Drone-racing clubs and school teams need a ready-built racing quadcopter for a one-design class, flown by the pilot through an onboard camera. Craft in this class must perform alike, survive frequent crashes and be easy to tell apart in the air. We sell to these clubs from a catalogue and supply their spares.

Teams repair at the trackside. A damaged arm must come off without taking the circuit boards out. Clubs also fly outside the class with the speed limit switched off, so the frame must carry full thrust.

We are a small machining and plastics shop. Frame parts are made in house, and we cannot cut fibre laminates. The budget covers one mould.

| Need | Target or limit |
|---|---|
| Yearly volume | 300 |
| Class flying mass, with battery | 1,200 g |
| Size, propellers turning | at most 450 x 450 x 160 mm |
| Propellers | 7 inch (178 mm), three blades, M5 shaft |
| Class speed limit | 13,000 rpm |
| Full thrust, limit off | 20 N a rotor |
| Class battery | 22.2 V, 2,200 mAh, 340 g, 105 x 35 x 45 mm, XT60 plug |
| Flight at race pace | 3 min |
| Landing upside down | 10 g, taken as 120 N |
| Hand pressing on top | 100 N |
| Camera | standard 19 mm wide, M2 each side; tilt at least 25 to 45 degrees up |
| Circuit boards | standard 30.5 mm square of M3 holes |
| Lights | seen from both sides, behind and above |
| Air | dry, up to 40 °C |
| Works cost | under 500 euros |

# The design

## What the class and the crashes ask

Four loads size the structure: 20 N up at each motor, 120 N on the top after a flip, 100 N from a hand, and knocks at the arm tips. The 1,200 g mass pulls the other way. The battery alone is 340 g of it.

## Battery below, lights above

The pack can go on top or underneath. On top, its 35 mm width would cover the 29 mm wide roof, which is the best place for a light seen from above. I strap it underneath. The price is that the pack takes every normal landing, and a dented cell can burn. A hard tray therefore lies under the pack, inside the strap. The craft stands on two foam soles glued to the tray, which keep the strap 2 mm off the ground.

The tray is 1.5 mm 6061-T6. If a single stone took a 10 g landing in its middle, and only its long edges held it, a 35 mm length would see 120 x 35 / 4 / (35 x 1.5² / 6) = 80 MPa, under its yield of about 275 MPa, and bend 0.16 mm. A 1 mm tray would bend 0.5 mm toward the cells. Tray and soles cost 16 g and 3.5 mm of height. Harder drops onto stones still have to prove the thickness.

From the floor up come soles 4, tray 1.5, pack 45, rubber pad 2, lower plate 4, arms 6 and deck 3 mm, so the deck's top is at 65.5 mm.

## A narrow pod sets the motor spacing

The camera needs 19 mm and two cheeks, so the pod is 29 mm wide inside. The speed controller is 41 mm wide. Enclosing it would need a pod of at least 55 mm with the same 7 mm sides. Instead its edges stand in large windows in the sides, and the pod stays 43 mm wide.

The motors sit at ±109 mm in both directions. The blade tips then pass about 3 mm from the pod's tail and 40 mm from each other. At ±100 mm they would hit the tail. Using the whole 450 mm would put the motors at ±136 mm and lengthen the free arm from 98 to over 130 mm. Its stiffness would fall to about 0.4 of the present value.

## Arms that one program can cut

Carbon laminate would be lighter, but we cannot cut it. The arms are milled from 6 mm 7075-T6 and are 22 mm wide. The weakest section is at the inner end of a 5 mm slot under the wiring board, 86 mm from the motor. There 20 N gives 20 x 86 / (17 x 6² / 6) = 17 MPa. At a yield of about 500 MPa, the arm bends at roughly 590 N.

An 8 mm arm would be stiffer but add about 20 g each. A 5 mm arm has only 0.58 of the stiffness and leaves no margin beside a 5 mm light strip.

Turned over, the same arm serves the other hand, so all four corners share one program and one spare. The cost aim decides this. Two screws hold each arm between the plates, and its root is forked round a board-stack screw, so it pulls out with the boards standing.

The plates are 6061-T6. The 3 mm deck is weakest across the board screws' holes, where 21.6 mm of width remains. If it alone carried two motors' thrust there, it would see 40 x 94 / (21.6 x 3² / 6) = 116 MPa, under its yield of about 275 MPa.

## Motors and propellers

I estimate 9 N of lift and 0.12 N m a rotor at 13,000 rpm. Scaling by thrust, 20 N needs about 19,400 rpm and 0.27 N m. A bought 2807 outrunner at 1,300 rpm/V gives 0.18 N m continuously and 0.28 N m at its 38 A peak, so full thrust is for seconds only. A 900 rpm/V motor would reach just 20,000 rpm unloaded on 22.2 V, with nothing left for the drop under load.

The propeller sits directly on the motor. Thrust passes through the shaft's end screw, a washer, an O-ring and the lower of two 4 x 11 x 4 mm bearings into a shoulder in the base.

## One mould, spent on the guards

The arm tips need something soft that also carries the lights round the motor. Printed nylon would be hard there. A polyurethane guard, the same at all four corners, is needed 1,200 times a year, so it gets the mould. Steel sleeves take the motor screws' load past the soft floor.

The other plastic parts are sintered in PA12: the pod side, needed 600 times a year, and camera mount, bumper, roof, hoop, antenna holder and receiver pocket, needed 300 times each. They need no tooling, and each is printed in the direction that suits its bores, snaps, legs or visible face.

## Surviving upside down

The hoop stands 75.5 mm above the deck at the tail. Even with the front blades broken off, a line from its top to the front motor shafts clears the nose by about 11 mm. Its feet rest on the pod sides, directly under the load. Even if the feet could spread freely, 60 N on an 18 mm lever would put 1,080 N mm on the apex, or about 22 MPa at its ridge, against a strength of about 45 MPa.

The roof is a nylon channel 12.6 mm deep, left undyed to pass light. It spans 92 mm between two spacers. With 100 N in the middle it sees about 18 MPa, against a strength of about 45 MPa. Pressed over the antenna's snap slots, where the walls are only 11 mm deep, it sees about 23 MPa before the notch is counted. That peak must be worked out, and the slots lowered if it is too high.

The pod sides are one 7 mm PA12 piece used twice; in aluminium the pair would weigh 78 g more. That thickness leaves 1.4 mm of nylon each side of the brass M3 inserts in the lower edge. Even if all of a side's 60 N from the hoop stood at the end of its tail lip, the lip would see 60 x 11 / (7 x 9² / 6) = 7 MPa, against a strength of about 45 MPa.

## Getting heat out of the speed controller

At 25 A a motor, two 1.4 milliohm transistors conduct in each of four channels: 2 x 0.0014 x 25² x 4 = 7 W. Two soft thermal pads, 2.4 K/W together, lead this into the aluminium deck, a rise of 17 K over the deck. The deck spreads it into the arms under the propellers.

## Aiming the camera

Two M2 screws with wave washers squeeze the mount's cheeks against the camera. A 10 g landing asks less than 5 N mm of the joint. With 20 N of clamp, friction of 0.2 and a 2 mm radius, two faces give 16 N mm. Bars stop the tilt at 20 and 50 degrees, and a key reaches the screws through windows in the sides.

## Wiring that cannot be swapped

Heavy 12 AWG leads run from the XT60 socket to the speed controller, with a 680 µF capacitor tied between them. Three 18 AWG leads for each motor leave through a notch in the pod side and pass over a board on the arm. The plugs for roof light, receiver, transmitter, camera and speed controller have 3, 4, 5, 6 and 8 pins, so none fits another's socket.

## Assembly and trackside repair

Arms go between the plates first, then guards, motors, arm boards and strips. The two controllers follow on grommets. The pod is built up while open, with every harness plugged in. The sides, with their inserts set in hot beforehand, close it, and the hoop, propellers, battery and tray follow. Once the hoop is off, either side comes off by itself.

To change an arm, take off the pack, undo the arm's two screws, ease the stack screw, unsolder the leads, cut the clear tape round the arm and peel the strips.

## Check against the brief

- **Volume, 300:** one small mould; the rest is milled, turned, printed, laser-cut, built as circuit boards or bought. Capacity to be tested.
- **Mass, 1,200 g:** missed. The estimate is about 1,250 g. The aluminium arms cost roughly 100 g over carbon. Sintering the pod sides in PA12 saves about 46 cm³ x 1.7 g/cm³ = 78 g, of which the inserts take back 2 g and the battery tray with its soles 16 g. The 50 g too many must come out of the plates and the arm roots between them, whose strength and stiffness have to be worked out again. The free arms stay as they are, since softer ones would have their bending mode nearer the hover speed.
- **Size:** met, 396 x 396 x 141 mm, which leaves 19 mm of height should the battery tray have to be thicker.
- **Propellers, battery and board pattern:** met, with 178 mm and three blades on M5 shafts, 105 x 35 x 45 mm with an XT60 plug, and M3 holes 30.5 mm square.
- **Speed limit:** set to 13,000 rpm in the firmware; to be tested.
- **Full thrust, 20 N:** met by calculation in the frame. The propeller's lift is to be tested, and so is its torque: the motor's 0.28 N m peak barely covers the estimated 0.27. If it falls short, a larger motor is needed.
- **Flight, 3 min:** to be tested. Flat out at the limit, 80% of the pack lasts 2.2 x 0.8 / 37 A = 2.9 min.
- **Upside-down landing and hand load:** the landing is met by calculation, 22 MPa against 45. The hand load isn't shown yet at the roof's slots.
- **Frequent crashes:** not shown; arm tips, guards and nose need repeated crash tests before release.
- **Camera:** met, 20 to 50 degrees.
- **Lights:** met, with six strips and the roof. The roof's colour can tell craft apart from above; the strips are all alike, so each craft needs its own colour there.
- **Arm change with boards in place:** met, though it needs a soldering iron.
- **Air at 40 °C:** to be tested with the craft standing still.
- **Cost:** not costed. Parts, work and mould must be added up against the 500 euros before release. The shared arm, guard and pod side and the single mould serve it.

Weak spots remain. The arm's first bending mode is near 135 Hz, while hover at about 7,600 rpm excites it at 127 Hz, so propeller balance matters and this needs an early test. The nylon pod sides brace the deck less than aluminium ones would, which can bring the two closer. The mode must be worked out with deck and sides included; if it meets hover speed, the 6 mm arms must be thicker. The main supply has no fuse or switch; pulling the plug is the only isolation. A short after a crash could start a fire, yet racers fly without a fuse, because one that blew in flight would drop the craft. The instructions must therefore tell the pilot to disarm and pull the plug first after every crash. Fire stays an open risk, and the clubs must still be asked about flying without a fuse.

## Cells that can burn, and 50 g too many

The lighter plates and arm roots are not yet in the model that follows. They hold up release, because the class flies at 1,200 g. So do the tray's drops onto stones, because of fire.

design.py (build123d, millimetres) builds the pieces and their assembly, and ends with product, the parts list, where each made piece names the folder of its shop programs. Its other words: bodies: what moves as one, the first standing still; joins: how the copies of a body hold; joints: a tree, each at 0 in the pose drawn; holds_by: the pair that keeps a setting, or hand, or load; stops: copies that meet at the end of a range; cables: drawn only; order: each copy with the way it comes from, and how far; show: about six seconds of the product at work; yearly: how many are made in a year; spec: the ratings, loads, sizes and flows of such a product; drives: what moves each axis; balances: it walks, flies, swims or balances. Part 1 of 2:

FILE: design.py
"""7-inch spec-class FPV racing quadcopter. The nose points to -y; it stands on the soles of its battery tray."""
import math

from build123d import *


# ---- Heights, from the floor up
STRAP_W, STRAP_T = 20, 2
BATTERY_W, BATTERY_L, BATTERY_H, BATTERY_Y = 35, 105, 45, 7.5
SOLE_L, SOLE_AT, SOLE_T, TRAY_T, TRAY_EDGE = 30, 36, 4, 1.5, 1  # a sole near each end of the tray leaves the strap room between them
PAD_T, LOWER_T, ARM_T, PLATE_T = 2, 4, 6, 3
Z_PACK = SOLE_T + TRAY_T
Z_PAD = Z_PACK + BATTERY_H
Z_LOWER = Z_PAD + PAD_T
Z_ARM = Z_LOWER + LOWER_T
Z_MOTOR = Z_ARM + ARM_T
Z_DECK = Z_MOTOR + PLATE_T

# ---- Frame. Outlines are corners (x, y, radius); an arm's run from its motor axis, x outward along the arm
MOTOR_XY, ARM_ANGLE, ARM_W = 109, 39, 22
WAIST, BUTT = 25.5, 0.05  # half width of the body; the arm roots butt along both centre lines
ARM_TIP = [(24, 4, 3), (9, 18.5, 6), (-6, 18.5, 6), (-20, ARM_W / 2, 10)]
M3_CLEAR, PRESS_NUT_HOLE, PRESS_NUT_H = 3.2, 4.2, 1.5
M3_SINK, HEAD_SUNK = 6.72, 1  # countersink for ISO 10642; the heads lie this far under the face, clear of the pack
MOTOR_PCD, SHAFT_RELIEF = 19, 8  # four M3 on the 19 mm motor circle
STACK = 30.5  # standard 30.5 mm board stack
ROOT_SCREW, POD_SCREW, TAIL_SCREW = (5, 30), (18, 34.5), (18, 74)  # none lies under the speed controller
NOSE_FOOT, TAIL_FOOT, FOOT_D, FOOT_H, DRIVER_HOLE = (10.5, -54.6), (10.5, 64.5), 6.4, 9, 6.5  # camera mount and antenna holder are screwed to the deck
UPPER_HALF = [(18, -60, 6), (33, -53, 3), (33, -37, 4), (WAIST - 0.5, -27, 10), (WAIST - 0.5, 27, 10), (33, 37, 4), (33, 53, 3), (22, 62, 6), (22, 83, 3)]
STRAP_X, CHANNEL_W, CHANNEL_DEEP = 22, 22, 2.5  # the strap lies in a channel under the arms, with flared and chamfered mouths
CHANNEL_HALF, MOUTH_CHAMFER, MOUTH_HALF = [(15, -CHANNEL_W / 2, 10), (45, -22, 0), (45, 22, 0), (15, CHANNEL_W / 2, 10)], 0.5, 8.5
LOWER_HALF = [(13, -63, 3), (23, -44, 8), (29.5, -30, 6), (29.5, -CHANNEL_W / 2, 1), (STRAP_X, -CHANNEL_W / 2, 2.5),
              (STRAP_X, CHANNEL_W / 2, 2.5), (29.5, CHANNEL_W / 2, 1), (29.5, 30, 6), (23, 44, 8), (17, 60, 3)]
# Lightening windows (y, width, length); the deck's middle one leaves 8 of air under the battery joints
UPPER_WINDOWS, LOWER_WINDOWS = [(-42, 20, 14), (0, 20, 50), (41, 20, 12)], [(-43, 24, 14), (-18.5, 17, 10), (18.5, 17, 10), (46, 24, 20)]
WINDOW_R, BOARD_SLOT, BELL_SLOT, BELL_SLOT_AT = 3, (30, 5), (10, 6.5), 10.5  # and slots in the arm, under its board and its motor
PAD_L, PAD_RELIEF = 100, 7.5
FORK_W = 5  # the root is forked round its stack screw, so that an arm pulls out with the boards in place
SOCKET_Y, SOCKET_SCREWS, SOCKET_HOLE = 73, 22, 2.7  # XT60 panel socket in the tail
XT60_W, XT60_T, XT60_PINS = 15.6, 8.2, 7.2

# ---- Guards, lights and wiring on the arms
STRIP_W, STRIP_T = 5, 1.8
STRIP_SEAT = [(-46, ARM_W / 2, 15), (-8.6, 26.6, 33), (13.9, 24.4, 18), (32.2, 0, 10)]  # floor of the strip's groove, on round the tip
STRIP_END, STRIP_ROOT, GROOVE_DEEP = 5.5, -87, 2.2
GUARD_MOUTH, GUARD_FLOOR, GUARD_RIM, GUARD_PLAY, GUARD_BEVEL, LEAD_IN = -37, 2.8, 2.5, 0.25, 1.2, 0.5
GUARD_H, GROOVE_W = GUARD_FLOOR + ARM_T + GUARD_RIM, STRIP_W + 0.4
GROOVE_Z = GUARD_FLOOR + (ARM_T - GROOVE_W) / 2
DRAFT = 1  # the guards are moulded
GUARD_CORES = [((-25, 15.5), (-13, 20.2), 4), ((-6, 22.3), (6, 22), 2.4), ((14, 19.7), (23, 10.2), 3.6)]  # slots in the rim's underside: ends and width
SLEEVE_D, SLEEVE_H, FLANGE_D = 5, 2.5, 6.9  # steel sleeves take the screws' load past guards and hoop; ISO 7380-2 flange
ARM_BOARD_L, ARM_BOARD_W, ARM_BOARD_AT, ARM_PAD_X, ARM_PAD_PITCH = 37, 10.6, -73.5, 14.4, 3.3
PCB_T, TAPE_T, WRAP_W, WRAP_T = 1.6, 0.5, 21, 0.1

# ---- Pod. Places are (y, height above the deck)
POD_IN, SIDE_T, POD_H, EDGE_CHAMFER = 14.5, 7, 38, 0.5
POD_OUT = POD_IN + SIDE_T
INSERT_D, INSERT_L = 4.2, 5  # brass M3 inserts in the sides' lower edges
KNEE, BROW, ROOF_FRONT, ROOF_REAR, ROOF_CORNER = (-58, 19.5), (-38, 37), -26, 66, 63
NOSE_ANGLE = math.degrees(math.atan2(BROW[1] - KNEE[1], BROW[0] - KNEE[0]))
NOSE = [(KNEE[0], 0), KNEE, BROW, (-35, POD_H)]
TAIL = [(84, POD_H), (84, 35.5), (73, 29, 3), (82, 17), (82, 0)]
STACK_WINDOW, WIRE_NOTCHES, NOTCH_H = (-29, 27.5, 24), [(-51, -40), (44, 56)], 6.5
PORT, PORT_R, PORTS = 10.5, 2.5, [(-42.5, 16.5), (48.5, 16)]  # camera screw and receiver lead
SPACER_D, FRONT_SPACER, REAR_SPACER = 5, (-28, 31), (64, 30)
SPACER_BORE, LUG_R, TAP_DEEP = SPACER_D + 0.2, 4.3, 9
HOOP_TOP, HOOP_EAR, EAR_R = 75.5, 4, 6
HOOP_SIDE = [(56.5, POD_H), (80.5, HOOP_TOP), (85.5, 70), (73.5, 44.5), (82, 39.5), (82, POD_H)]
CAMERA_AT, CAMERA_W, CAMERA_TILT, LENS_D = (-40.5, 20.5), 19, 45, 11  # 19 mm micro camera, M2 on each side
CAMERA_REAR, CAMERA_FRONT, LENS_REACH = 6, 4, 14.5  # from its pivot
TILT_RANGE, STOP_R, STOP_BEHIND = (20, 50), 1.8, 4.5
CAMERA_SEAT, WAVE_D, WAVE_T = 11.8, 5, 0.5  # wave washers under the camera's screws
LENS_WINDOW, LENS_WINDOW_W, LENS_RIM = (1.5, 20.2), 14, 1.2  # its ends, up the slope from the knee
MOUNT_WALL, BUMPER_T, BUMPER_BLEND, BUMPER_SCREW = 1.8, 3, 1.2, (6.5, 15.5)  # (x, height) of the screws behind the bumper
MOUSTACHE = [(0, 2, 2), (6.5, 6.6, 7), (20.2, -3.1, 3.8), (25, 0.6, 2.2), (19.8, 4.2, 1.3), (22, 6.5, 1.3), (27.5, 2, 4.5), (25, -9, 9), (10.5, -11.2, 16), (0, -4.6, 2)]
PILOT_22, CLEAR_22, PILOT_29 = 1.7, 2.4, 2.3  # holes for tapping screws of 2.2 and 2.9
ROOF_T, ROOF_WALL, ROOF_DEEP, LIGHT_Z = 1.6, 1.6, 12.6, 34
HUB_HALF = POD_IN - ROOF_WALL - 0.2  # of camera mount and antenna holder, between the roof's walls
LIGHT_W, LIGHT_L, LIGHT_T, LIGHT_Y, LED_ROW, LED_PITCH, LIGHT_SOCKET = 25, 85, 0.8, 19.5, 8.5, 8.5, -3
DIPOLE_AT, DIPOLE_D, DIPOLE_L, DIPOLE_LUG, JAW_L, BARB = (8.5, 22), 3.2, 68, 2.8, 5, 0.35
ANTENNA_AT, ANTENNA_TILT, ANTENNA_D, ANTENNA_SEAT, COLLAR_L = (68, 25), 40, 14, 5, 14
PINCH_AT, PINCH_LUGS, PINCH_SLIT = (11, 11.3), (-4.6, 2.2), 0.8  # a screw under the collar draws its slit shut
VTX_Y, VTX_Z, VTX_POST, VTX_HOLES = 45, 25, 6, 20  # standard 20 mm square
POCKET_W, POCKET_L, POCKET_Z, POCKET_WALL = (6.4, 8.4), 17, (10.6, 22.6), 1.4  # width at the foot and at the mouth
RECEIVER_T = 3

# ---- Board stack
GROMMET_D, GROMMET_H, GROMMET_HOLE = 6.2, 8.5, 4
ESC_W, ESC_Y, FC_W = 41, (-21, 26), 38
ESC_Z = PRESS_NUT_H + (GROMMET_H - PCB_T) / 2
FC_Z = ESC_Z + GROMMET_H
PHASE_X, PHASE_Y, PHASE_HOLE = 18.4, (2, 6, 10), 1.8
THERMAL_X, THERMAL_W, THERMAL_L = 13.5, 6, 23.5  # a soft pad under each row of transistors leads their heat into the deck
SUPPLY_PAD, SUPPLY_HOLE = (7.2, 22.5), 3.6
CAP_PIN, CAP_HOLE, CAP_D, CAP_L = (2.5, 24), 0.9, 10, 20
TIE_Y, SUPPLY_D, PHASE_D = 40, 4.2, 2.2
SUPPLY_Z = ESC_Z + PCB_T + SUPPLY_D / 2  # the capacitor lies between the supply leads, against the board's edge
REGULATOR_Y, LIGHT_FEED = 57, (1.3, 19.5)
FC_PLUGS = {"esc": -4, "camera": 7, "video": -7.9, "lights": 0, "receiver": 7.6}  # x of each JST SH socket
SOCKET_IN, SOCKET_MOUTH, PLUG_OUT, PLUG_H = 3.5, 2.7, 2, 2.8  # a socket's middle from the board's edge, its mouth from there, and what its plug stands out

# ---- Motor 2807 and propeller; heights from the motor's mounting face
BELL_D, STATOR_D, STATOR_Z, STATOR_H, TUBE_D = 34, 28, 6.8, 7, 13
BASE_T, COLLAR_Z, SEAT_Z, SHAFT_TOP, SHAFT_D = 3.5, 16, 20, 36, 4
BEARING_D, BEARING_W, BEARING_Z = 11, 4, (2.5, 11)  # 694ZZ
TEETH, POLES, AIR_GAP, RING_BORE, RING_Z = 12, 14, 0.2, 31.6, (5, 14.5)
HUB_D, HUB_H, HUB_BORE, HUB_WALL, EDGE_LAND = 13.5, 7, 5.1, 1.4, 0.6  # on the M5 propeller shaft
# Blade stations: radius, leading edge, trailing edge, height of the chord's middle, pitch angle, thickness
BLADE = [(4, 4.6, -4.6, 2.9, 22, 3.0), (10, 6.4, -6.4, 3.8, 25, 2.8), (17, 7.8, -7.8, 4.7, 27, 2.4), (26, 8.7, -8.7, 5.1, 26, 2.0),
         (37, 9, -9, 5.1, 23, 1.8), (50, 8.4, -8.2, 4.9, 18, 1.6), (64, 7.1, -6.5, 4.7, 14, 1.4), (76, 5.5, -5.2, 4.5, 12, 1.3),
         (84, 3.6, -4.4, 4.4, 11, 1.2), (89, 0.6, -3.2, 4.2, 10, 1.1)]
# Corner (side in x, side in y) and the angle at which a blade stands
ROTORS = {"front left": (1, -1, 64), "front right": (-1, -1, -2), "rear right": (-1, 1, -1), "rear left": (1, 1, 60)}
CORNERS = [(sx, sy) for sx, sy, _ in ROTORS.values()]

UP = (Align.CENTER, Align.CENTER, Align.MIN)
COS, SIN = math.cos(math.radians(ARM_ANGLE)), math.sin(math.radians(ARM_ANGLE))
NOSE_PLANE = Plane((0, *KNEE), x_dir=(1, 0, 0), z_dir=Vector(0, 0, 1).rotate(Axis.X, NOSE_ANGLE))
ANTENNA_PLANE = Plane((0, *ANTENNA_AT), x_dir=(1, 0, 0), z_dir=Vector(0, 1, 0).rotate(Axis.X, ANTENNA_TILT))


def from_arm(u, v, sx=1, sy=1):
    """A place on an arm, in the frame's coordinates."""
    return sx * (MOTOR_XY + u * COS - v * SIN), sy * (MOTOR_XY + u * SIN + v * COS)


def to_arm(x, y):
    """A place in the frame's rear left quarter, in the arm's coordinates."""
    return (x - MOTOR_XY) * COS + (y - MOTOR_XY) * SIN, (y - MOTOR_XY) * COS - (x - MOTOR_XY) * SIN


def arm_edge(x, v):
    """How far along the arm the line at v reaches the frame's x."""
    return (x - MOTOR_XY + v * SIN) / COS


def four(x, y):
    return [(sx * x, sy * y) for sx, sy in CORNERS]


def both_sides(half):
    return half + [(-x, *rest) for x, *rest in reversed(half)]


def both_edges(half):
    return half + [(u, -v, *rest) for u, v, *rest in reversed(half) if v]


def path(corners, close=False):
    """Lines through corners (x, y) or (x, y, radius)."""
    radii = [c[2] if len(c) > 2 else 0 for c in corners]
    with BuildLine() as line:
        if any(radii):
            FilletPolyline(*[c[:2] for c in corners], radius=radii if close else radii[1:-1], close=close)
        else:
            Polyline(*corners, close=close)
    return line.wire()


def outline(corners, plane=Plane.XY, grow=0):
    """The face inside those corners, on a plane, grown all round."""
    wire = path(corners, close=True)
    face = Face(wire.offset_2d(grow) if grow else wire)
    return plane * (face if face.normal_at().Z > 0 else -face)


def turned(profile):
    """A (radius, height) profile, ready to revolve about z."""
    return outline(profile, Plane.XZ)


MOTOR_HOLES = four(*[MOTOR_PCD / 2 * math.sqrt(0.5)] * 2)
STACK_HOLES = four(STACK / 2, STACK / 2)
TAIL_HOLES = [(s * TAIL_SCREW[0], TAIL_SCREW[1]) for s in (1, -1)]
SOCKET_HOLES = [(s * SOCKET_SCREWS / 2, SOCKET_Y) for s in (1, -1)]
FOOT_HOLES = both_sides([NOSE_FOOT]) + both_sides([TAIL_FOOT])
FRAME_HOLES = STACK_HOLES + four(*ROOT_SCREW) + four(*POD_SCREW)
ARM_HOLES = MOTOR_HOLES + [to_arm(*p) for p in (ROOT_SCREW, POD_SCREW)]
SIDE_TAPS = [-POD_SCREW[1], POD_SCREW[1], TAIL_SCREW[1]]
ARMPIT = (arm_edge(WAIST, -ARM_W / 2), -ARM_W / 2, 14)
FORK_U, FORK_V = to_arm(STACK / 2, STACK / 2)
FORK = [(arm_edge(BUTT, FORK_V + FORK_W / 2), FORK_V + FORK_W / 2, 1), (FORK_U + FORK_W / 2, FORK_V + FORK_W / 2, 2.4),
        (FORK_U + FORK_W / 2, FORK_V - FORK_W / 2, 2.4), ((BUTT - MOTOR_XY - (FORK_V - FORK_W / 2) * COS) / SIN, FORK_V - FORK_W / 2, 1.2)]
ARM_OUTLINE = (ARM_TIP + [(arm_edge(BUTT, ARM_W / 2), ARM_W / 2, 1), *FORK, (*to_arm(WAIST, BUTT), 0.5), ARMPIT]
               + [(u, -v, r) for u, v, r in reversed(ARM_TIP)])
ROOT_WINDOW = [(*to_arm(x, y), 2.1) for x, y in ((2.5, 11.5), (13, 20), (13, 25), (2.5, 25))]  # between the plates
(U0, _, _), (U1, V1, _), (U2, V2, _), _ = STRIP_SEAT
STRIP_RUN = [*STRIP_SEAT[:2], (STRIP_END, V1 + (V2 - V1) * (STRIP_END - U1) / (U2 - U1), 0)]


# ---------------------------------------------------------------- Frame

def make_arm():
    """Turned over, the same piece serves the other hand."""
    with BuildPart() as arm:
        extrude(outline(ARM_OUTLINE), ARM_T)
        with Locations(*ARM_HOLES):
            Hole(M3_CLEAR / 2)
        Hole(SHAFT_RELIEF / 2)
        with BuildSketch():
            add(outline(ROOT_WINDOW))
            with Locations((ARM_BOARD_AT, 0)):
                SlotOverall(*BOARD_SLOT)
            with PolarLocations(BELL_SLOT_AT, 3, -90, 270):
                SlotOverall(*BELL_SLOT, rotation=90)
        extrude(amount=ARM_T, mode=Mode.SUBTRACT)
    return arm.part


def windows(sizes):
    with BuildSketch() as sketch:
        for y, width, length in sizes:
            with Locations((0, y)):
                RectangleRounded(width, length, WINDOW_R)
    return sketch.sketch


def make_upper_plate():
    with BuildPart() as plate:
        extrude(outline(both_sides(UPPER_HALF)), PLATE_T)
        with Locations(*STACK_HOLES, *four(*ROOT_SCREW)):
            Hole(PRESS_NUT_HOLE / 2)
        extrude(windows(UPPER_WINDOWS), PLATE_T, mode=Mode.SUBTRACT)
        with Locations(*four(*POD_SCREW), *TAIL_HOLES, *FOOT_HOLES):
            Hole(M3_CLEAR / 2)
        with Locations(*SOCKET_HOLES):
            Hole(SOCKET_HOLE / 2)
        with BuildSketch(), Locations((0, SOCKET_Y)):
            RectangleRounded(XT60_W + 0.4, XT60_T + 0.4, 2.3)
        extrude(amount=PLATE_T, mode=Mode.SUBTRACT)
    return plate.part


def make_lower_plate():
    floor, cone = LOWER_T - CHANNEL_DEEP, 2 * MOUTH_CHAMFER
    with BuildPart() as plate:
        extrude(outline(both_sides(LOWER_HALF)), LOWER_T)
        extrude(outline(both_sides(CHANNEL_HALF), Plane.XY.offset(floor)), CHANNEL_DEEP, mode=Mode.SUBTRACT)
        for x in (STRAP_X + MOUTH_CHAMFER, -STRAP_X - MOUTH_CHAMFER):  # the strap bends over these edges
            extrude(outline([(x, floor - cone), (x + cone, floor), (x - cone, floor)], Plane.XZ), MOUTH_HALF, both=True, mode=Mode.SUBTRACT)
            with Locations((x, MOUTH_HALF, floor - cone), (x, -MOUTH_HALF, floor - cone)):
                Cone(0, cone, cone, align=UP, mode=Mode.SUBTRACT)
        extrude(windows(LOWER_WINDOWS), LOWER_T, mode=Mode.SUBTRACT)
        with Locations(*both_sides([NOSE_FOOT])):
            Hole(DRIVER_HOLE / 2)
        with Locations(Rot(180, 0, 0)), Locations(*FRAME_HOLES):
            CounterSinkHole(M3_CLEAR / 2, M3_SINK / 2 + HEAD_SUNK, counter_sink_angle=90)
    return plate.part


def make_battery_pad():
    """Grips the pack; the arm and pod screws come out through its reliefs"""
    with BuildPart() as pad:
        with BuildSketch() as sheet:
            with Locations((0, BATTERY_Y)):
                RectangleRounded(BATTERY_W - 1, PAD_L, 3)
            with Locations(*four(*ROOT_SCREW)):
                Circle(PAD_RELIEF / 2, mode=Mode.SUBTRACT)
            with Locations(*[(x + math.copysign(2, x), y) for x, y in STACK_HOLES + four(*POD_SCREW)]):
                SlotOverall(PAD_RELIEF + 4, PAD_RELIEF, mode=Mode.SUBTRACT)
        extrude(sheet.sketch, PAD_T)
    return pad.part


def make_battery_tray():
    """Keeps stones off the cells; the strap bends round its lower edges"""
    with BuildPart() as tray:
        with BuildSketch():
            RectangleRounded(BATTERY_W, BATTERY_L, 3)
        extrude(amount=TRAY_T)
        fillet(tray.edges().group_by(Axis.Z)[0], TRAY_EDGE)
    return tray.part


def groove_plan(side, out):
    """The lower face of a strip's groove, from its floor out to v = out."""
    corners = [*STRIP_RUN[1:], (STRIP_END + 0.1 * (out - STRIP_RUN[-1][1]), out, 0), (U0, out, 0), (U0, ARM_W / 2, 0)]
    return outline([(u, side * v, r) for u, v, r in corners], Plane.XY.offset(GROOVE_Z))


def make_motor_guard():
    """A soft tray under the arm tip, with a raised rim that carries the light strips round the motor."""
    with BuildPart() as pocket:
        extrude(outline(both_edges([*ARM_TIP, (U0, ARM_W / 2, 0)]), Plane.XY.offset(GUARD_FLOOR), GUARD_PLAY), GUARD_H)
        draft(pocket.faces().filter_by(Axis.Z, reverse=True), Plane.XY.offset(GUARD_FLOOR), -DRAFT)
    with BuildPart() as ramp:  # leads the strips off the arm
        flank = [(u, ARM_W / 2 + (u - U0) * (V1 - ARM_W / 2) / (U1 - U0) + 0.4) for u in (GUARD_MOUTH + 4, GUARD_MOUTH - 5)]
        extrude(outline(both_edges(flank)), GROOVE_Z + GROOVE_W)
        draft(ramp.faces().filter_by(Axis.Z, reverse=True), Plane.XY, DRAFT)
        add(pocket.part, mode=Mode.SUBTRACT)
    with BuildPart() as guard:
        extrude(outline(both_edges([(*STRIP_SEAT[0][:2], 0), *STRIP_SEAT[1:]]), grow=GROOVE_DEEP), GUARD_H)
        split(bisect_by=Plane.YZ.offset(GUARD_MOUTH))
        fillet(guard.edges().filter_by(Axis.Z).group_by(Axis.X)[0], 2.5)
        draft(guard.faces().filter_by(Axis.Z, reverse=True), Plane.XY, DRAFT)
        add(pocket.part, mode=Mode.SUBTRACT)
        chamfer(guard.edges().group_by(Axis.Z)[-1], GUARD_BEVEL)
        add(ramp.part)
        for side in (1, -1):
            extrude(groove_plan(side, V1 + 2 * GROOVE_DEEP), GROOVE_W, mode=Mode.SUBTRACT)
        with Locations((ARM_TIP[0][0], 0, GUARD_FLOOR + ARM_T)):  # slit that lets the rim give
            Box(11, 2.5, GUARD_H, align=UP, mode=Mode.SUBTRACT)
        with BuildSketch() as cores:
            for a, b, width in GUARD_CORES:
                SlotCenterPoint((Vector(a) + Vector(b)) / 2, b, width)
            mirror(about=Plane.XZ)
        extrude(cores.sketch, GUARD_H - GUARD_RIM, taper=DRAFT, mode=Mode.SUBTRACT)
        with Locations(*MOTOR_HOLES):
            Hole(SLEEVE_D / 2)
        Hole(SHAFT_RELIEF / 2)
    return guard.part


# ---------------------------------------------------------------- Pod

def make_pod_side():
    """Both sides are this piece; its middle plane is x = 0."""
    face = Plane.YZ.offset(-SIDE_T / 2)
    arches = [(*WIRE_NOTCHES[1], NOTCH_H, 2.5), (*STACK_WINDOW, 6), (*WIRE_NOTCHES[0], NOTCH_H, 2.5)]
    sole = [p for y0, y1, h, r in arches for p in ((y1, 0), (y1, h, r), (y0, h, r), (y0, 0))]
    with BuildPart() as side:
        extrude(outline(NOSE + TAIL + sole, face), SIDE_T)
        with BuildSketch(face):
            with Locations(*PORTS):
                RectangleRounded(PORT, PORT, PORT_R)
        extrude(amount=SIDE_T, mode=Mode.SUBTRACT)
        flats = side.faces().sort_by(Axis.X)
        chamfer(flats[0].edges() + flats[-1].edges(), EDGE_CHAMFER)
        with Locations(face), Locations(FRONT_SPACER, REAR_SPACER):
            Hole(M3_CLEAR / 2)
        with Locations(*[(0, y) for y in SIDE_TAPS]):  # M3 inserts from below, and room for the screws' ends
            Cylinder(INSERT_D / 2, INSERT_L, align=UP, mode=Mode.SUBTRACT)
            Cylinder(M3_CLEAR / 2, TAP_DEEP + 1, align=UP, mode=Mode.SUBTRACT)
    return side.part


def make_cross_spacer():
    length = 2 * POD_IN
    with BuildPart() as spacer:
        Cylinder(SPACER_D / 2, length, align=UP)
        chamfer(spacer.edges().filter_by(GeomType.CIRCLE), 0.2)
        Hole(1.25)
        with Locations((0, 0, 0), (0, 0, length - TAP_DEEP)):  # M3 in both ends
            Cylinder(1.5, TAP_DEEP, align=UP, mode=Mode.SUBTRACT)
    return spacer.part


def make_camera_mount():
    """The nose: a hood on the front spacer and on two screwed feet, with two cheeks that grip the camera."""
    y, h = FRONT_SPACER
    low, high = LENS_WINDOW
    with BuildPart() as mount:
        cheek = [(ROOF_FRONT - 0.2, POD_H), (ROOF_FRONT - 0.2, 36), (y - 5, 36), (y - 5, 13), (y - 11, 5), (-52, 5), (-52, 0)]
        extrude(outline(NOSE + cheek, Plane.YZ), POD_IN, both=True)
        room = outline([*NOSE[1:], (0, POD_H), (0, -10), (KNEE[0], -10)], Plane.YZ, -MOUNT_WALL)
        extrude(room, CAMERA_W / 2, both=True, mode=Mode.SUBTRACT)
        with Locations(*both_sides([NOSE_FOOT])):
            Cylinder(FOOT_D / 2, FOOT_H, align=UP)
            Cylinder(PILOT_29 / 2, FOOT_H, align=UP, mode=Mode.SUBTRACT)
        with BuildSketch(Plane.YZ):  # hub on the spacer
            with Locations(FRONT_SPACER):
                Circle(LUG_R)
            with Locations((y - 1.3, h + 3)):
                Rectangle(6, 6)
            for tilt, side in zip(TILT_RANGE, (1, -1)):  # bars that end the camera's tilt
                with Locations(Vector(CAMERA_AT) + Vector(STOP_BEHIND, side * (CAMERA_W / 2 + STOP_R)).rotate(Axis.Z, -tilt)):
                    Circle(STOP_R)
        extrude(amount=HUB_HALF, both=True)
        with BuildSketch(Plane.YZ):
            with Locations(FRONT_SPACER):
                Circle(SPACER_BORE / 2)
            with Locations(CAMERA_AT):
                Circle(1.1)
        extrude(amount=POD_IN, both=True, mode=Mode.SUBTRACT)
        for s in (1, -1):
            with Locations(Plane((s * CAMERA_SEAT, *CAMERA_AT), z_dir=(s, 0, 0))):
                Cylinder(WAVE_D / 2 + 0.4, POD_IN - CAMERA_SEAT, align=UP, mode=Mode.SUBTRACT)
        with BuildSketch(NOSE_PLANE), Locations((0, 12.5)):  # a shallow panel round the lens
            RectangleRounded(22, 14, 1)
        extrude(amount=-0.4, mode=Mode.SUBTRACT)
        with BuildSketch(NOSE_PLANE.offset(-0.4)), Locations((0, high - LENS_WINDOW_W / 2)):  # and a round brow over it
            Circle(LENS_WINDOW_W / 2 + LENS_RIM)
            Rectangle(POD_OUT, POD_OUT, align=(Align.CENTER, Align.MAX), mode=Mode.SUBTRACT)
        extrude(amount=LENS_RIM)
        with BuildSketch(NOSE_PLANE), Locations((0, (low + high) / 2)):
            SlotOverall(high - low, LENS_WINDOW_W, rotation=90)
        extrude(amount=MOUNT_WALL + 0.4, both=True, mode=Mode.SUBTRACT)
        with BuildSketch(Plane.XZ.offset(-KNEE[0])), Locations(*both_sides([BUMPER_SCREW])):
            Circle(CLEAR_22 / 2)
        extrude(amount=-MOUNT_WALL, mode=Mode.SUBTRACT)
    return mount.part


def make_nose_bumper():
    """A handlebar moustache across the nose. A heel under it bears on the fronts of both pod sides"""
    lobe = NOSE_PLANE.offset(BUMPER_T - 3.6).location * Pos(10.5, -2.6) * Rot(0, 0, -25)
    moustache = outline(MOUSTACHE + [(-x, t, r) for x, t, r in reversed(MOUSTACHE) if x], NOSE_PLANE)
    with BuildPart() as heel:
        extrude(moustache, -KNEE[1])
        with Locations((0, KNEE[0], 0)):
            Box(2 * POD_OUT, 20, POD_H, align=(Align.CENTER, Align.MAX, Align.MIN), mode=Mode.INTERSECT)
    with BuildPart() as swell:  # of each lobe
        with BuildSketch(Plane(lobe)):
            Ellipse(11.5, 5.4)
            split(bisect_by=Plane.XZ)
        revolve(axis=Axis.X.located(lobe))
        split(bisect_by=NOSE_PLANE.offset(BUMPER_T))
        mirror(about=Plane.YZ)
    with BuildPart() as bumper:
        extrude(moustache, BUMPER_T)
        fillet(bumper.faces().sort_by(Axis(NOSE_PLANE.origin, NOSE_PLANE.z_dir))[-1].edges(), BUMPER_BLEND)
        add([heel.part, swell.part])
        with Locations(Pos(0, *CAMERA_AT) * Rot(90 - TILT_RANGE[0], 0, 0)):  # room for the lens at its lowest
            Cylinder(LENS_D / 2 + 0.6, LENS_REACH + 0.6, align=UP, mode=Mode.SUBTRACT)
        with BuildSketch(Plane.XZ.offset(-KNEE[0])), Locations(*both_sides([BUMPER_SCREW])):
            Circle(PILOT_22 / 2)
        extrude(amount=5.4, mode=Mode.SUBTRACT)
    return bumper.part


def make_roof_diffuser():
    """A channel on both spacers, held between the sides. The light board slides in from the front, over two ledges and under two ribs."""
    under, inner, (y, h) = POD_H - ROOF_T, POD_IN - ROOF_WALL, DIPOLE_AT
    with BuildPart() as roof:
        with BuildSketch(Plane.YZ.offset(inner)):
            with Locations((ROOF_FRONT, POD_H - ROOF_DEEP)):
                Rectangle(ROOF_CORNER - ROOF_FRONT, ROOF_DEEP, align=Align.MIN)
            with Locations(FRONT_SPACER, REAR_SPACER):
                Circle(LUG_R)
            with Locations(DIPOLE_AT):  # the receiver's antenna snaps in from below between two jaws
                Circle(DIPOLE_LUG)
                Rectangle(2 * DIPOLE_LUG, POD_H - h, align=(Align.CENTER, Align.MIN))
                Circle(DIPOLE_D / 2, mode=Mode.SUBTRACT)
            jaw = DIPOLE_D / 2 - BARB
            add(outline([(y + dy, h + dh) for dy, dh in both_sides([(jaw + 0.8, -3), (jaw, -1.6), (jaw, 0)])]), mode=Mode.SUBTRACT)
            with Locations((y, h + JAW_L / 2)):
                SlotOverall(JAW_L, 2 * jaw, rotation=90, mode=Mode.SUBTRACT)
            with Locations(FRONT_SPACER, REAR_SPACER):
                Circle(SPACER_BORE / 2, mode=Mode.SUBTRACT)
        extrude(amount=ROOF_WALL)
        with Locations((LED_ROW / 2, LIGHT_Y, LIGHT_Z + LIGHT_T + 0.2)):
            Box(1.6, LIGHT_L - 6, under - LIGHT_Z - LIGHT_T - 0.2, align=UP)
        with Locations((inner, LIGHT_Y, LIGHT_Z)):
            Box(1.8, LIGHT_L - 7, 1.4, align=(Align.MAX, Align.CENTER, Align.MAX))
        mirror(about=Plane.YZ)
        with BuildSketch(Plane.XY.offset(under)) as plan:
            with BuildLine():
                Polyline((POD_IN, ROOF_CORNER), (POD_IN, ROOF_FRONT), (-POD_IN, ROOF_FRONT), (-POD_IN, ROOF_CORNER))
                ThreePointArc((-POD_IN, ROOF_CORNER), (0, ROOF_REAR), (POD_IN, ROOF_CORNER))
            make_face()
        extrude(amount=ROOF_T, dir=(0, 0, 1))
        end = split(plan.sketch, Plane.XZ.offset(-LIGHT_Y - LIGHT_L / 2 - 0.3), Keep.BOTTOM, mode=Mode.PRIVATE)  # the board's stop
        extrude(end, under - LIGHT_Z - 0.5, dir=(0, 0, -1))
    return roof.part


def make_hoop():
    """Roll-over hoop: two legs that lean back, on gusseted ears outside the pod."""
    (y, h), out = REAR_SPACER, POD_OUT + HOOP_EAR
    with BuildPart() as hoop:
        extrude(outline(HOOP_SIDE, Plane.YZ), out)
        extrude(outline([(0, 66), (POD_IN + 0.3, POD_H), (out, POD_H), (3.3, HOOP_TOP), (0, HOOP_TOP)], Plane.XZ), -100, mode=Mode.INTERSECT)
        with BuildSketch(Plane.YZ.offset(POD_OUT)):
            with Locations(REAR_SPACER):
                Circle(EAR_R)
            add(outline([HOOP_SIDE[0], (y - 0.98 * EAR_R, h - 0.2 * EAR_R), (y + 0.94 * EAR_R, h - 0.34 * EAR_R), (HOOP_SIDE[3][0], POD_H)]))
        extrude(amount=HOOP_EAR)
        with Locations(Plane((out, y, h), z_dir=(1, 0, 0))):
            CounterBoreHole(SLEEVE_D / 2 + 0.1, FLANGE_D / 2 + 0.2, HOOP_EAR - SLEEVE_H, HOOP_EAR)
        mirror(about=Plane.YZ)
    return hoop.part


def make_antenna_holder():
    """On the rear spacer and on two screwed feet; its open shelf carries the video transmitter"""
    (y, h), shelf = REAR_SPACER, VTX_Z - VTX_POST
    with BuildPart() as holder:
        cheek = [(y - 6, 0), (y + 3.5, 0), (y + 3.5, h), (y - 3.5, h), (y - 3.5, shelf + 2), (y - 13, shelf + 2), (y - 13, shelf), (y - 6, shelf - 7)]
        extrude(outline(cheek, Plane.YZ.offset(HUB_HALF - 3)), 3)
        gusset = [(y, h), (y - 3.5, 20), (y + 3.5, 14), (y + 13, 23.5), (y + 5, 33)]
        extrude(outline(gusset, Plane.YZ.offset(4)), HUB_HALF - 4)
        with Locations(TAIL_FOOT):
            Cylinder(FOOT_D / 2, FOOT_H, align=UP)
            Cylinder(PILOT_29 / 2, FOOT_H - 1, align=UP, mode=Mode.SUBTRACT)
        mirror(about=Plane.YZ)
        with BuildSketch(Plane.YZ), Locations(REAR_SPACER):
            Circle(LUG_R)
        extrude(amount=HUB_HALF, both=True)
        with Locations((0, VTX_Y, shelf)):
            Box(2 * HUB_HALF, VTX_HOLES + 6, 2, align=UP)
            Cylinder(VTX_HOLES / 2 - 2, 2, align=UP, mode=Mode.SUBTRACT)
            with GridLocations(VTX_HOLES, VTX_HOLES, 2, 2):
                Cylinder(2.4, VTX_POST, align=UP)
                Cylinder(PILOT_22 / 2, VTX_POST, align=UP, mode=Mode.SUBTRACT)
        with Locations(ANTENNA_PLANE):
            Cylinder(ANTENNA_D / 2 + 1.6, COLLAR_L, align=UP)
            Cylinder(1.5, COLLAR_L, align=UP, mode=Mode.SUBTRACT)
        with Locations(ANTENNA_PLANE.offset(ANTENNA_SEAT)):
            Cylinder(ANTENNA_D / 2 + 0.05, COLLAR_L, align=UP, mode=Mode.SUBTRACT)
        mouth = [edge for edge in holder.edges(Select.LAST) if ANTENNA_PLANE.to_local_coords(edge.center()).Z > COLLAR_L - 0.1 and edge.radius < ANTENNA_D / 2 + 1]
        chamfer(mouth, LEAD_IN)
        with Locations(ANTENNA_PLANE), Locations((0, *PINCH_AT)):
            with Locations((sum(PINCH_LUGS) / 2, -0.6, 0)):
                Box(PINCH_LUGS[1] - PINCH_LUGS[0], 6.4, 2 * (COLLAR_L - PINCH_AT[1]))
            Box(PINCH_SLIT, 10, 2 * (PINCH_AT[1] - ANTENNA_SEAT), mode=Mode.SUBTRACT)
            Cylinder(PILOT_22 / 2, 10, rotation=(0, 90, 0), mode=Mode.SUBTRACT)
            Cylinder(CLEAR_22 / 2, 3, rotation=(0, 90, 0), align=UP, mode=Mode.SUBTRACT)
        with BuildSketch(Plane.YZ), Locations(REAR_SPACER):
            Circle(SPACER_BORE / 2)
        extrude(amount=POD_IN, both=True, mode=Mode.SUBTRACT)
    return holder.part


def make_receiver_pocket():
    """An open-topped, tapering pocket on the left side. Its hollow spigot snaps into the rear port by two tongues"""
    (y, h), half, tip = PORTS[1], PORT / 2 - 0.1, HUB_HALF + 0.2
    with BuildPart() as pocket:
        for wall, mode in ((0, Mode.ADD), (POCKET_WALL, Mode.SUBTRACT)):
            for wide, z in zip(POCKET_W, (POCKET_Z[0] + wall, POCKET_Z[1])):
                with BuildSketch(Plane.XY.offset(z)), Locations((POD_OUT + wide / 2, y)):
                    RectangleRounded(wide - 2 * wall, POCKET_L - 2 * wall, 0.8)
            loft(mode=mode)
        with BuildSketch(Plane.YZ.offset(tip)), Locations((y, h)):
            RectangleRounded(2 * half, 2 * half, PORT_R)
            RectangleRounded(2 * half - 2, 2 * half - 2, PORT_R - 1, mode=Mode.SUBTRACT)
            with GridLocations(1, 5, 1, 2):
                Rectangle(PORT, 0.8, mode=Mode.SUBTRACT)
        extrude(amount=POD_OUT - tip)
        crest = PORT / 2 + EDGE_CHAMFER + 0.3  # the barbs bear on the side's inner face, beyond the port's chamfer
        for s in (1, -1):
            barb = [(POD_IN, half), (POD_IN, crest), (POD_IN - 0.2, crest), (tip, half)]
            extrude(outline([(x, y + s * dy) for x, dy in barb], Plane.XY.offset(h)), 2.1, both=True)
        with BuildSketch(Plane.YZ.offset(POD_OUT)), Locations((y, h)):
            Circle(3.2)
        extrude(amount=2, mode=Mode.SUBTRACT)
    return pocket.part


# ---------------------------------------------------------------- The bought propellers

def chord_point(station, share, lift, hand):
    """A point of a blade station: share 0 is the leading edge, 1 the trailing edge; lift is above the chord."""
    r, lead, trail, z, angle, _ = station
    y = lead + (trail - lead) * share
    return Vector(r, hand * y, z + (y - (lead + trail) / 2) * math.tan(math.radians(angle)) + lift)


def airfoil(station, hand):
    """Flat-bottomed section, with a land at each edge."""
    land, crown = EDGE_LAND / 2, station[5] - EDGE_LAND
    back = [chord_point(station, s, land + crown * k, hand) for s, k in ((0, 0), (0.1, 0.62), (0.33, 1), (0.65, 0.7), (1, 0))]
    with BuildLine() as section:
        Spline(*back)
        Polyline(back[-1], chord_point(station, 1, -land, hand), chord_point(station, 0, -land, hand), back[0])
    return Face(section.wire())


def propeller(hand):
    """7 x 4 three-blade propeller; hand 1 turns anticlockwise seen from above."""
    with BuildPart() as blade:
        loft([airfoil(station, hand) for station in BLADE])
    with BuildPart() as prop:
        revolve(turned([(HUB_BORE / 2, 0), (HUB_D / 2, 0), (HUB_D / 2 - 0.1, HUB_H), (HUB_BORE / 2 + 0.07, HUB_H)]))
        with PolarLocations(0, 3):
            add(blade.part)
        with BuildSketch(Plane.XY.offset(HUB_H)) as cores:  # six pockets under the nut
            with PolarLocations(0, 6, -13.5):
                SlotArc(Edge.make_circle((HUB_D + HUB_BORE) / 4, end_angle=27, start_angle=0), (HUB_D - HUB_BORE) / 2 - 2 * HUB_WALL)
        extrude(cores.sketch, HUB_WALL - HUB_H, taper=1, mode=Mode.SUBTRACT)
    return prop.part


def make_propeller_ccw():
    return propeller(1)


def make_propeller_cw():
    return propeller(-1)


# ---------------------------------------------------------------- Circuit boards, bare

def make_speed_controller():
    with BuildPart() as board:
        with BuildSketch():
            with Locations((0, sum(ESC_Y) / 2)):
                RectangleRounded(ESC_W, ESC_Y[1] - ESC_Y[0], 4)
        extrude(amount=PCB_T)
        with Locations(*STACK_HOLES):
            Hole(GROMMET_HOLE / 2)
        with Locations(*[p for y in PHASE_Y for p in four(PHASE_X, y)]):
            Hole(PHASE_HOLE / 2)
        with Locations(*both_sides([SUPPLY_PAD])):
            Hole(SUPPLY_HOLE / 2)
        with Locations(*both_sides([CAP_PIN])):
            Hole(CAP_HOLE / 2)
    return board.part


def make_flight_controller():
    with BuildPart() as board:
        with BuildSketch():
            RectangleRounded(FC_W, FC_W, 3.5)
        extrude(amount=PCB_T)
        with Locations(*STACK_HOLES):
            Hole(GROMMET_HOLE / 2)
    return board.part


def make_roof_light_board():
    with BuildPart() as board:
        with BuildSketch():
            RectangleRounded(LIGHT_W, LIGHT_L, 1.5)
        extrude(amount=LIGHT_T)
    return board.part


def make_arm_board():
    """Pads on top only: its back is solder mask from end to end"""
    with BuildPart() as board:
        with BuildSketch():
            RectangleRounded(ARM_BOARD_L, ARM_BOARD_W, 1)
        extrude(amount=PCB_T)
    return board.part


# ---------------------------------------------------------------- The bought motor, part by part

def make_motor_base():
    top = BEARING_Z[1] + BEARING_W
    with BuildPart() as base:
        with BuildSketch() as foot:
            Circle(8.5)
            with PolarLocations(MOTOR_PCD / 4, 4, 45):
                SlotCenterToCenter(MOTOR_PCD / 2, 6)
            with Locations((-12, 0)):  # the leads leave over this tongue
                Rectangle(10, 7)
        extrude(foot.sketch, BASE_T)
        revolve(turned([(0, 0), (7.5, 0), (7.5, STATOR_Z), (TUBE_D / 2, STATOR_Z), (TUBE_D / 2, top), (0, top)]))
        Hole(BEARING_D / 2 - 0.7)
        Cylinder(BEARING_D / 2, BEARING_Z[0] + BEARING_W, align=UP, mode=Mode.SUBTRACT)
        with Locations((0, 0, BEARING_Z[1])):
            Cylinder(BEARING_D / 2, BEARING_W, align=UP, mode=Mode.SUBTRACT)
        chamfer([edge for edge in base.edges().filter_by(GeomType.CIRCLE) if abs(edge.radius - BEARING_D / 2) < 0.01 and not 1 < edge.center().Z < top - 1], 0.3)
        with Locations(*MOTOR_HOLES):
            Hole(1.5)
    return base.part


def make_motor_lead_sleeve():
    with BuildPart() as sleeve:
        with BuildSketch(Plane.YZ.offset(-17)), Locations((0, 2)):
            RectangleRounded(9.5, 4, 1.6)
        extrude(amount=-9)
    return sleeve.part


def make_motor_stator():
    """Laminated core, 12 teeth"""
    with BuildPart() as core:
        with BuildSketch(Plane.XY.offset(STATOR_Z)):
            Circle(STATOR_D / 2)
            Circle(STATOR_D / 2 - 0.9, mode=Mode.SUBTRACT)
            with PolarLocations(STATOR_D / 2, TEETH, 180 / TEETH):
                Rectangle(3, 1.6, mode=Mode.SUBTRACT)
            with PolarLocations(10.5, TEETH):
                Rectangle(6, 2)
            Circle(8)
            Circle(TUBE_D / 2, mode=Mode.SUBTRACT)
        extrude(amount=STATOR_H)
    return core.part


def make_motor_winding():
    """Twelve coils and the links that join them underneath."""
    middle = STATOR_Z + STATOR_H / 2
    with BuildPart() as coil:
        for r, wide, high in ((8.2, 3.8, 2.4), (12.6, 5.8, 3.4)):
            with BuildSketch(Plane.YZ.offset(r)), Locations((0, middle)):
                RectangleRounded(wide, STATOR_H + high, wide / 2 - 0.6)
        loft()
        with Locations((10, 0, middle)):
            Box(8, 2, STATOR_H, mode=Mode.SUBTRACT)
    with BuildPart() as winding:
        revolve(turned([(8.6, STATOR_Z - 1.9), (9.8, STATOR_Z - 1.9), (9.8, STATOR_Z - 0.5), (8.6, STATOR_Z - 0.5)]))
        with PolarLocations(0, TEETH):
            add(coil.part)
    return winding.part


def make_motor_bell():
    """Aluminium cap with five twin spokes."""
    rim, bore, z = BELL_D / 2, RING_BORE / 2, RING_Z[1]
    with BuildPart() as bell:
        revolve(turned([(2.5, COLLAR_Z), (4.2, COLLAR_Z), (6.5, 17.6), (bore - 1.3, 16), (bore - 1.3, z), (rim, z), (rim, 16.3),
                        (rim - 0.8, 17.2), (bore - 1.3, 17.4), (6.5, SEAT_Z - 0.6), (6.5, SEAT_Z), (2.5, SEAT_Z)]))
        with BuildSketch(Plane.XY.offset(z)):
            with PolarLocations(0, 5, 36):
                add(outline([(7.2, -2.2, 0.8), (13.2, -5.4, 0.9), (14.6, 0, 9), (13.2, 5.4, 0.9), (7.2, 2.2, 0.8)]))
            with PolarLocations(0, 5):
                add(outline([(8.6, -0.7, 0.5), (14.2, -1.7, 0.7), (14.2, 1.7, 0.7), (8.6, 0.7, 0.5)]))
        extrude(amount=SEAT_Z, mode=Mode.SUBTRACT)
    return bell.part


def ring(bore, outside, z0, z1):
    with BuildPart() as part:
        revolve(turned([(bore / 2, z0), (outside / 2, z0), (outside / 2, z1), (bore / 2, z1)]))
    return part.part


def make_motor_flux_ring():
    return ring(RING_BORE, BELL_D, *RING_Z)


def make_motor_magnet():
    r = STATOR_D / 2 + AIR_GAP
    with BuildPart() as magnet:
        revolve(turned([(r, STATOR_Z - 0.7), (RING_BORE / 2, STATOR_Z - 0.7), (RING_BORE / 2, RING_Z[1]), (r, RING_Z[1])]), revolution_arc=0.84 * 360 / POLES)
    return magnet.part


def make_motor_shaft():
    """Hollow, with a collar under the bell; M5 above, M2.5 in its lower end."""
    z, race = BEARING_Z[0] - 0.8, BEARING_Z[1] + BEARING_W
    with BuildPart() as shaft:
        revolve(turned([(1.25, z), (SHAFT_D / 2 - 0.3, z), (SHAFT_D / 2, z + 0.3), (SHAFT_D / 2, race), (2.9, race), (3.6, COLLAR_Z), (2.5, COLLAR_Z),
                        (2.5, SHAFT_TOP - 0.4), (2.1, SHAFT_TOP), (1.25, SHAFT_TOP)]))
    return shaft.part


def make_motor_bearing_outer():
    """694ZZ: outer ring with both shields."""
    r, w = BEARING_D / 2, BEARING_W
    with BuildPart() as outer:
        revolve(turned([(r, 0), (r, w), (4.6, w), (4.6, w - 0.2), (3.1, w - 0.2), (3.1, w - 0.5), (4.6, w - 0.5), (4.6, 0.5), (3.1, 0.5), (3.1, 0.2), (4.6, 0.2), (4.6, 0)]))
        with Locations((0, 0, w / 2)), PolarLocations(3.85, 7):
            Sphere(0.85)
    return outer.part


def make_motor_bearing_inner():
    return ring(SHAFT_D, 5.95, 0, BEARING_W)


def make_motor_o_ring():
    """Squeezed between the washer and the lower bearing."""
    return ring(SHAFT_D, 5.8, BEARING_Z[0] - 0.8, BEARING_Z[0])


def make_motor_washer():
    return ring(2.6, 6, BEARING_Z[0] - 1.3, BEARING_Z[0] - 0.8)


# ---------------------------------------------------------------- Other bought parts

def make_propeller_nut():
    with BuildPart() as nut:
        revolve(turned([(0, 0), (5.7, 0), (5.7, 0.8), (4, 1.8), (3.9, 5.8), (3.3, 6.5), (0, 6.5)]))
        with BuildSketch():
            RegularPolygon(4, 6, major_radius=False)
        extrude(amount=4.6)
        Hole(2.5)
    return nut.part


def make_side_strip():
    half = [ARMPIT] + [(u, -v, r) for u, v, r in STRIP_RUN]
    rear = [(*from_arm(u, v), r) for u, v, r in half]
    run = [(x, -y, r) for x, y, r in reversed(rear)] + rear
    return band(run, -1)


def make_end_strip():
    return band([(STRIP_ROOT, ARM_W / 2, 0), *STRIP_RUN], 1)


def band(corners, side):
    """Flexible light strip whose back follows the corners; side 1 is to their left."""
    run = path(corners)
    if (run @ 0 - Vector(corners[0][:2])).length > 1:
        side = -side
    along = run % 0
    across = Plane(run @ 0, x_dir=Vector(-along.Y, along.X) * side, z_dir=along)
    with BuildPart() as strip:
        sweep(outline([(0, -STRIP_W / 2), (STRIP_T, -STRIP_W / 2, 1), (STRIP_T, STRIP_W / 2, 1), (0, STRIP_W / 2)], across), run)
    return strip.part


def make_foam_tape():
    with BuildPart() as tape:
        Box(ARM_BOARD_L - 1, ARM_BOARD_W - 0.5, TAPE_T, align=UP)
    return tape.part


def make_arm_wrap():
    """Clear tape round arm, strips and board; z = 0 is the arm's underside."""
    edge, lip = ARM_W / 2 + STRIP_T, (ARM_T - STRIP_W) / 2
    inside = both_sides([(ARM_W / 2, 0), (edge, lip), (edge, ARM_T - lip), (ARM_W / 2, ARM_T + 0.2), (ARM_BOARD_W / 2, ARM_T + TAPE_T + PCB_T)])
    with BuildPart() as wrap:
        extrude(outline(inside, Plane.YZ, WRAP_T), WRAP_W / 2, both=True)
        extrude(outline(inside, Plane.YZ), WRAP_W / 2, both=True, mode=Mode.SUBTRACT)
    return wrap.part


def make_battery():
    with BuildPart() as pack:
        Box(BATTERY_W, BATTERY_L, BATTERY_H, align=UP)
        fillet(pack.edges(), 3)
    return pack.part


def make_tray_sole():
    with BuildPart() as sole:
        with BuildSketch():
            RectangleRounded(BATTERY_W - 3, SOLE_L, 3)
        extrude(amount=SOLE_T)
    return sole.part


def make_battery_strap():
    """Round tray, pack and lower plate, through its buckle and back on itself."""
    x, top = BATTERY_W / 2, Z_ARM - CHANNEL_DEEP
    loop = both_sides([(x, SOLE_T, TRAY_EDGE), (x, Z_PAD - 10), (STRAP_X, Z_LOWER), (STRAP_X, top)])
    with BuildPart() as strap:
        tail = [(x, 35), (x + 5.5, 36, 2), (x + 7, 28, 8), (x + 14, 21, 0.8), (x + 12, 19, 0.8), (x + 3, 26), (x + 3, 10), (x, 10)]
        extrude(outline(tail, Plane.XZ), STRAP_W / 2, both=True)
        tip = [(x - 1, -STRAP_W / 2), (x + 10, -STRAP_W / 2, 3), (x + 15, 0, 4), (x + 4, STRAP_W / 2, 4), (x - 1, STRAP_W / 2)]
        extrude(outline(tip), top, mode=Mode.INTERSECT)
        extrude(outline(loop, Plane.XZ, STRAP_T), STRAP_W / 2, both=True)
        extrude(outline(loop, Plane.XZ), STRAP_W / 2, both=True, mode=Mode.SUBTRACT)
    return strap.part

def make_battery_socket():
    """XT60 panel socket: flange on z = 0, shroud and pins below, solder cups above."""
    with BuildPart() as socket:
        with BuildSketch():
            RectangleRounded(SOCKET_SCREWS + 6, 9, 2)
        extrude(amount=4)
        with BuildSketch():
            RectangleRounded(XT60_W, XT60_T, 1.8)
            RectangleRounded(XT60_W - 2, XT60_T - 2, 1, mode=Mode.SUBTRACT)
        extrude(amount=-8)
        with Locations((0, 0, -6.5)), GridLocations(XT60_PINS, 1, 2, 1):
            Cylinder(1.75, 17, align=UP)
        with GridLocations(SOCKET_SCREWS, 1, 2, 1):
            Hole(1.25)
    return socket.part


def make_battery_plug():
    """XT60 plug on the pack's leads; z = 0 is its shoulder."""
    with BuildPart() as plug:
        with BuildSketch():
            RectangleRounded(XT60_W, XT60_T, 1.8)
        extrude(amount=-9)
        with BuildSketch():
            RectangleRounded(XT60_W - 2.1, XT60_T - 2.1, 1)
            with GridLocations(XT60_PINS, 1, 2, 1):
                Circle(1.75, mode=Mode.SUBTRACT)
        extrude(amount=7.5)
    return plug.part


def make_capacitor():
    """Lies behind the stack; z = 0 is the deck."""
    (x, y), front = CAP_PIN, ESC_Y[1] + 0.5
    with BuildPart() as cap:
        with Locations(Plane((0, front, SUPPLY_Z), z_dir=(0, 1, 0))):
            Cylinder(CAP_D / 2, CAP_L, align=UP)
        fillet(cap.edges().filter_by(GeomType.CIRCLE), 0.6)
        for s in (1, -1):
            leg = Plane.YZ.offset(s * x) * path([(y, ESC_Z - 0.8), (y, SUPPLY_Z, 1), (front + 1, SUPPLY_Z)])
            sweep(Face(Wire.make_circle(0.3, Plane(leg @ 0, z_dir=leg % 0))), leg)
    return cap.part


def make_cable_tie():
    """Round the capacitor and both supply leads; the origin is on the capacitor's axis."""
    lean = math.asin((CAP_D - SUPPLY_D) / 2 / SUPPLY_PAD[0])
    x, z = CAP_D / 2 / math.sin(lean), CAP_D / 2 / math.cos(lean)
    bundle = [(x, 0, SUPPLY_D / 2), (0, z, CAP_D / 2), (-x, 0, SUPPLY_D / 2), (0, -z, CAP_D / 2)]
    with BuildPart() as tie:
        extrude(outline(bundle, Plane.XZ, 1), 1.25, both=True)
        with Locations((SUPPLY_PAD[0], 0, -5)):
            Box(5, 4.7, 3.6)
        extrude(outline(bundle, Plane.XZ), 2.5, both=True, mode=Mode.SUBTRACT)
    return tie.part


def make_harness_plug(wires):
    """JST SH plug, as far as it stands out of its socket; the wires leave toward +y."""
    with BuildPart() as plug:
        Box(wires + 2, PLUG_OUT, PLUG_H, align=(Align.CENTER, Align.MIN, Align.CENTER))
        with Locations(Plane.XZ), GridLocations(1, 1, wires, 1):
            Hole(0.4)
    return plug.part


def make_grommet():
    neck = (GROMMET_H - PCB_T) / 2
    r, w = GROMMET_D / 2, GROMMET_HOLE / 2
    with BuildPart() as grommet:
        revolve(turned([(1.52, 0), (w + 0.3, 0), (r, neck - 1), (r, neck), (w, neck), (w, neck + PCB_T), (r, neck + PCB_T), (r, neck + PCB_T + 1), (w + 0.3, GROMMET_H), (1.52, GROMMET_H)]))
    return grommet.part


def make_thermal_pad():
    """Cut from 5 mm sheet, and drawn as it lies between deck and board; the transistors sink 0.9 into it."""
    with BuildPart() as pad:
        Box(THERMAL_W, THERMAL_L, ESC_Z, align=UP)
    return pad.part


def make_camera():
    """Origin on its pivot, lens along +z."""
    r, collar, seat = LENS_D / 2, CAMERA_FRONT + 2, LENS_REACH - 1.2
    with BuildPart() as camera:
        with Locations((0, 0, -CAMERA_REAR)):
            Box(CAMERA_W, CAMERA_W, CAMERA_REAR + CAMERA_FRONT, align=UP)
        fillet(camera.edges().filter_by(Axis.Z), 1.5)
        revolve(turned([(0, CAMERA_FRONT), (r + 1, CAMERA_FRONT), (r + 1, collar), (r, collar), (r, LENS_REACH - 0.5), (r - 0.5, LENS_REACH),
                        (4, LENS_REACH), (3.6, seat), (0, seat)]))
        for s in (1, -1):
            with Locations(Plane((s * CAMERA_W / 2, 0, 0), z_dir=(s, 0, 0))):
                Hole(1, 4.5)
    return camera.part


def make_camera_lens():
    seat, apex = LENS_REACH - 1.2, LENS_REACH - 0.2
    with BuildPart() as lens:
        with BuildSketch(Plane.XZ):
            with BuildLine():
                Polyline((0, apex), (0, seat), (3.3, seat))
                RadiusArc((3.3, seat), (0, apex), -6)
            make_face()
        revolve()
    return lens.part


def make_video_transmitter():
    with BuildPart() as vtx:
        with BuildSketch():
            RectangleRounded(VTX_HOLES + 5, VTX_HOLES + 6, 2)
            with GridLocations(VTX_HOLES, VTX_HOLES, 2, 2):
                Circle(1.2, mode=Mode.SUBTRACT)
        extrude(amount=1.2)
        Box(14, 17, 3.6, align=UP)  # screening can
        with Locations((0, -11, 0)):  # harness socket
            Box(8, 4, 4, align=UP)
        with Locations((0, 11.3, 0)):  # antenna socket
            Cylinder(1.3, 3, align=UP)
    return vtx.part


def make_video_antenna():
    with BuildPart() as antenna:
        Cylinder(ANTENNA_D / 2, 21, align=UP)
        fillet(antenna.edges().sort_by(Axis.Z)[-1], 3)
    return antenna.part


def make_receiver():
    with BuildPart() as receiver:
        Box(RECEIVER_T, 11, 10, align=UP)
        fillet(receiver.edges().filter_by(Axis.Z), 0.8)
    return receiver.part


def make_receiver_antenna():
    with BuildPart() as dipole:
        Cylinder(DIPOLE_D / 2, DIPOLE_L, rotation=(0, 90, 0))
        fillet(dipole.edges().filter_by(GeomType.CIRCLE), 0.8)
    return dipole.part


def make_light_regulator():
    with BuildPart() as regulator:
        Box(12, 16, 1.8, align=UP)
        with Locations((0, 2, 0)):  # choke
            Box(6.5, 6.5, 4.6, align=UP)
    return regulator.part


def screw(d, length, head, crown, high, key):
    """A socket screw; the origin is under its head."""
    with BuildPart() as part:
        revolve(turned([(0, -length), (0.38 * d, -length), (d / 2, 0.12 * d - length), (d / 2, 0), (head / 2, 0), (head / 2, 0.2 * high),
                        (0.3 * head + 0.2 * crown, 0.68 * high), (crown / 2, high), (0, high)]))
        with BuildSketch(Plane.XY.offset(high)):
            RegularPolygon(key / 2, 6, major_radius=False)
        extrude(amount=-0.6 * high, mode=Mode.SUBTRACT)
    return part.part


def make_m3_screw(length):
    return screw(3, length, 5.7, 2.8, 1.65, 2)


def make_flanged_screw(length):
    with BuildPart() as part:
        add(screw(3, length, 5.2, 2.8, 1.65, 2))
        Cylinder(FLANGE_D / 2, 0.6, align=UP)
    return part.part


def make_screw_sleeve():
    return ring(M3_CLEAR, SLEEVE_D, 0, SLEEVE_H)


def make_sunk_screw(length):
    with BuildPart() as part:
        revolve(turned([(0, -length), (1.2, -length), (1.5, 0.3 - length), (1.5, 1.5 - M3_SINK / 2), (M3_SINK / 2, 0), (0, 0)]))
        with BuildSketch():
            RegularPolygon(1, 6, major_radius=False)
        extrude(amount=-1.3, mode=Mode.SUBTRACT)
    return part.part


def make_m25_screw():
    return screw(2.5, 6, 4.7, 2.2, 1.4, 1.5)


def make_camera_screw():
    return screw(2, 6, 3.8, 3.6, 2, 1.5)


def make_wave_washer():
    return ring(2.2, WAVE_D, 0, WAVE_T)


def make_tapping_screw():
    return screw(2.2, 6.5, 4.2, 2.8, 1.8, 1.3)


def make_foot_screw():
    return screw(2.9, 9.5, 5.5, 3.6, 2.4, 2)


def make_side_insert():
    return ring(3, INSERT_D, 0, INSERT_L)


def make_press_nut():
    with BuildPart() as nut:
        revolve(turned([(1.5, -0.9), (PRESS_NUT_HOLE / 2, -0.9), (PRESS_NUT_HOLE / 2, 0), (3.15, 0), (3.15, PRESS_NUT_H), (1.5, PRESS_NUT_H)]))
    return nut.part


def make_lock_nut():
    with BuildPart() as nut:
        with BuildSketch():
            RegularPolygon(2.75, 6, major_radius=False)
        extrude(amount=2.4)
        revolve(turned([(0, 2.4), (2.6, 2.4), (2.2, 4), (0, 4)]))
        Hole(1.5)
    return nut.part


# ---------------------------------------------------------------- Places

def at_arm(sx, sy, z, u=0):
    return Pos(sx * MOTOR_XY, sy * MOTOR_XY, z) * Rot(0, 0, math.degrees(math.atan2(sy * SIN, sx * COS))) * Pos(u, 0, 0)


def handed(sx, sy):
    """Turns a flat piece over for the two corners of the other hand."""
    return Rot(0 if sx == sy else 180, 0, 0)


def from_below(x, y, z):
    return Pos(x, y, z) * Rot(180, 0, 0)


def from_side(x, y, h):
    return Pos(x, y, Z_DECK + h) * Rot(0, math.copysign(90, x), 0)


DECK = Pos(0, 0, Z_DECK)
STATORS = [at_arm(sx, sy, Z_MOTOR) for sx, sy in CORNERS]
BELLS = [Pos(sx * MOTOR_XY, sy * MOTOR_XY, Z_MOTOR) * Rot(0, 0, angle) for sx, sy, angle in ROTORS.values()]
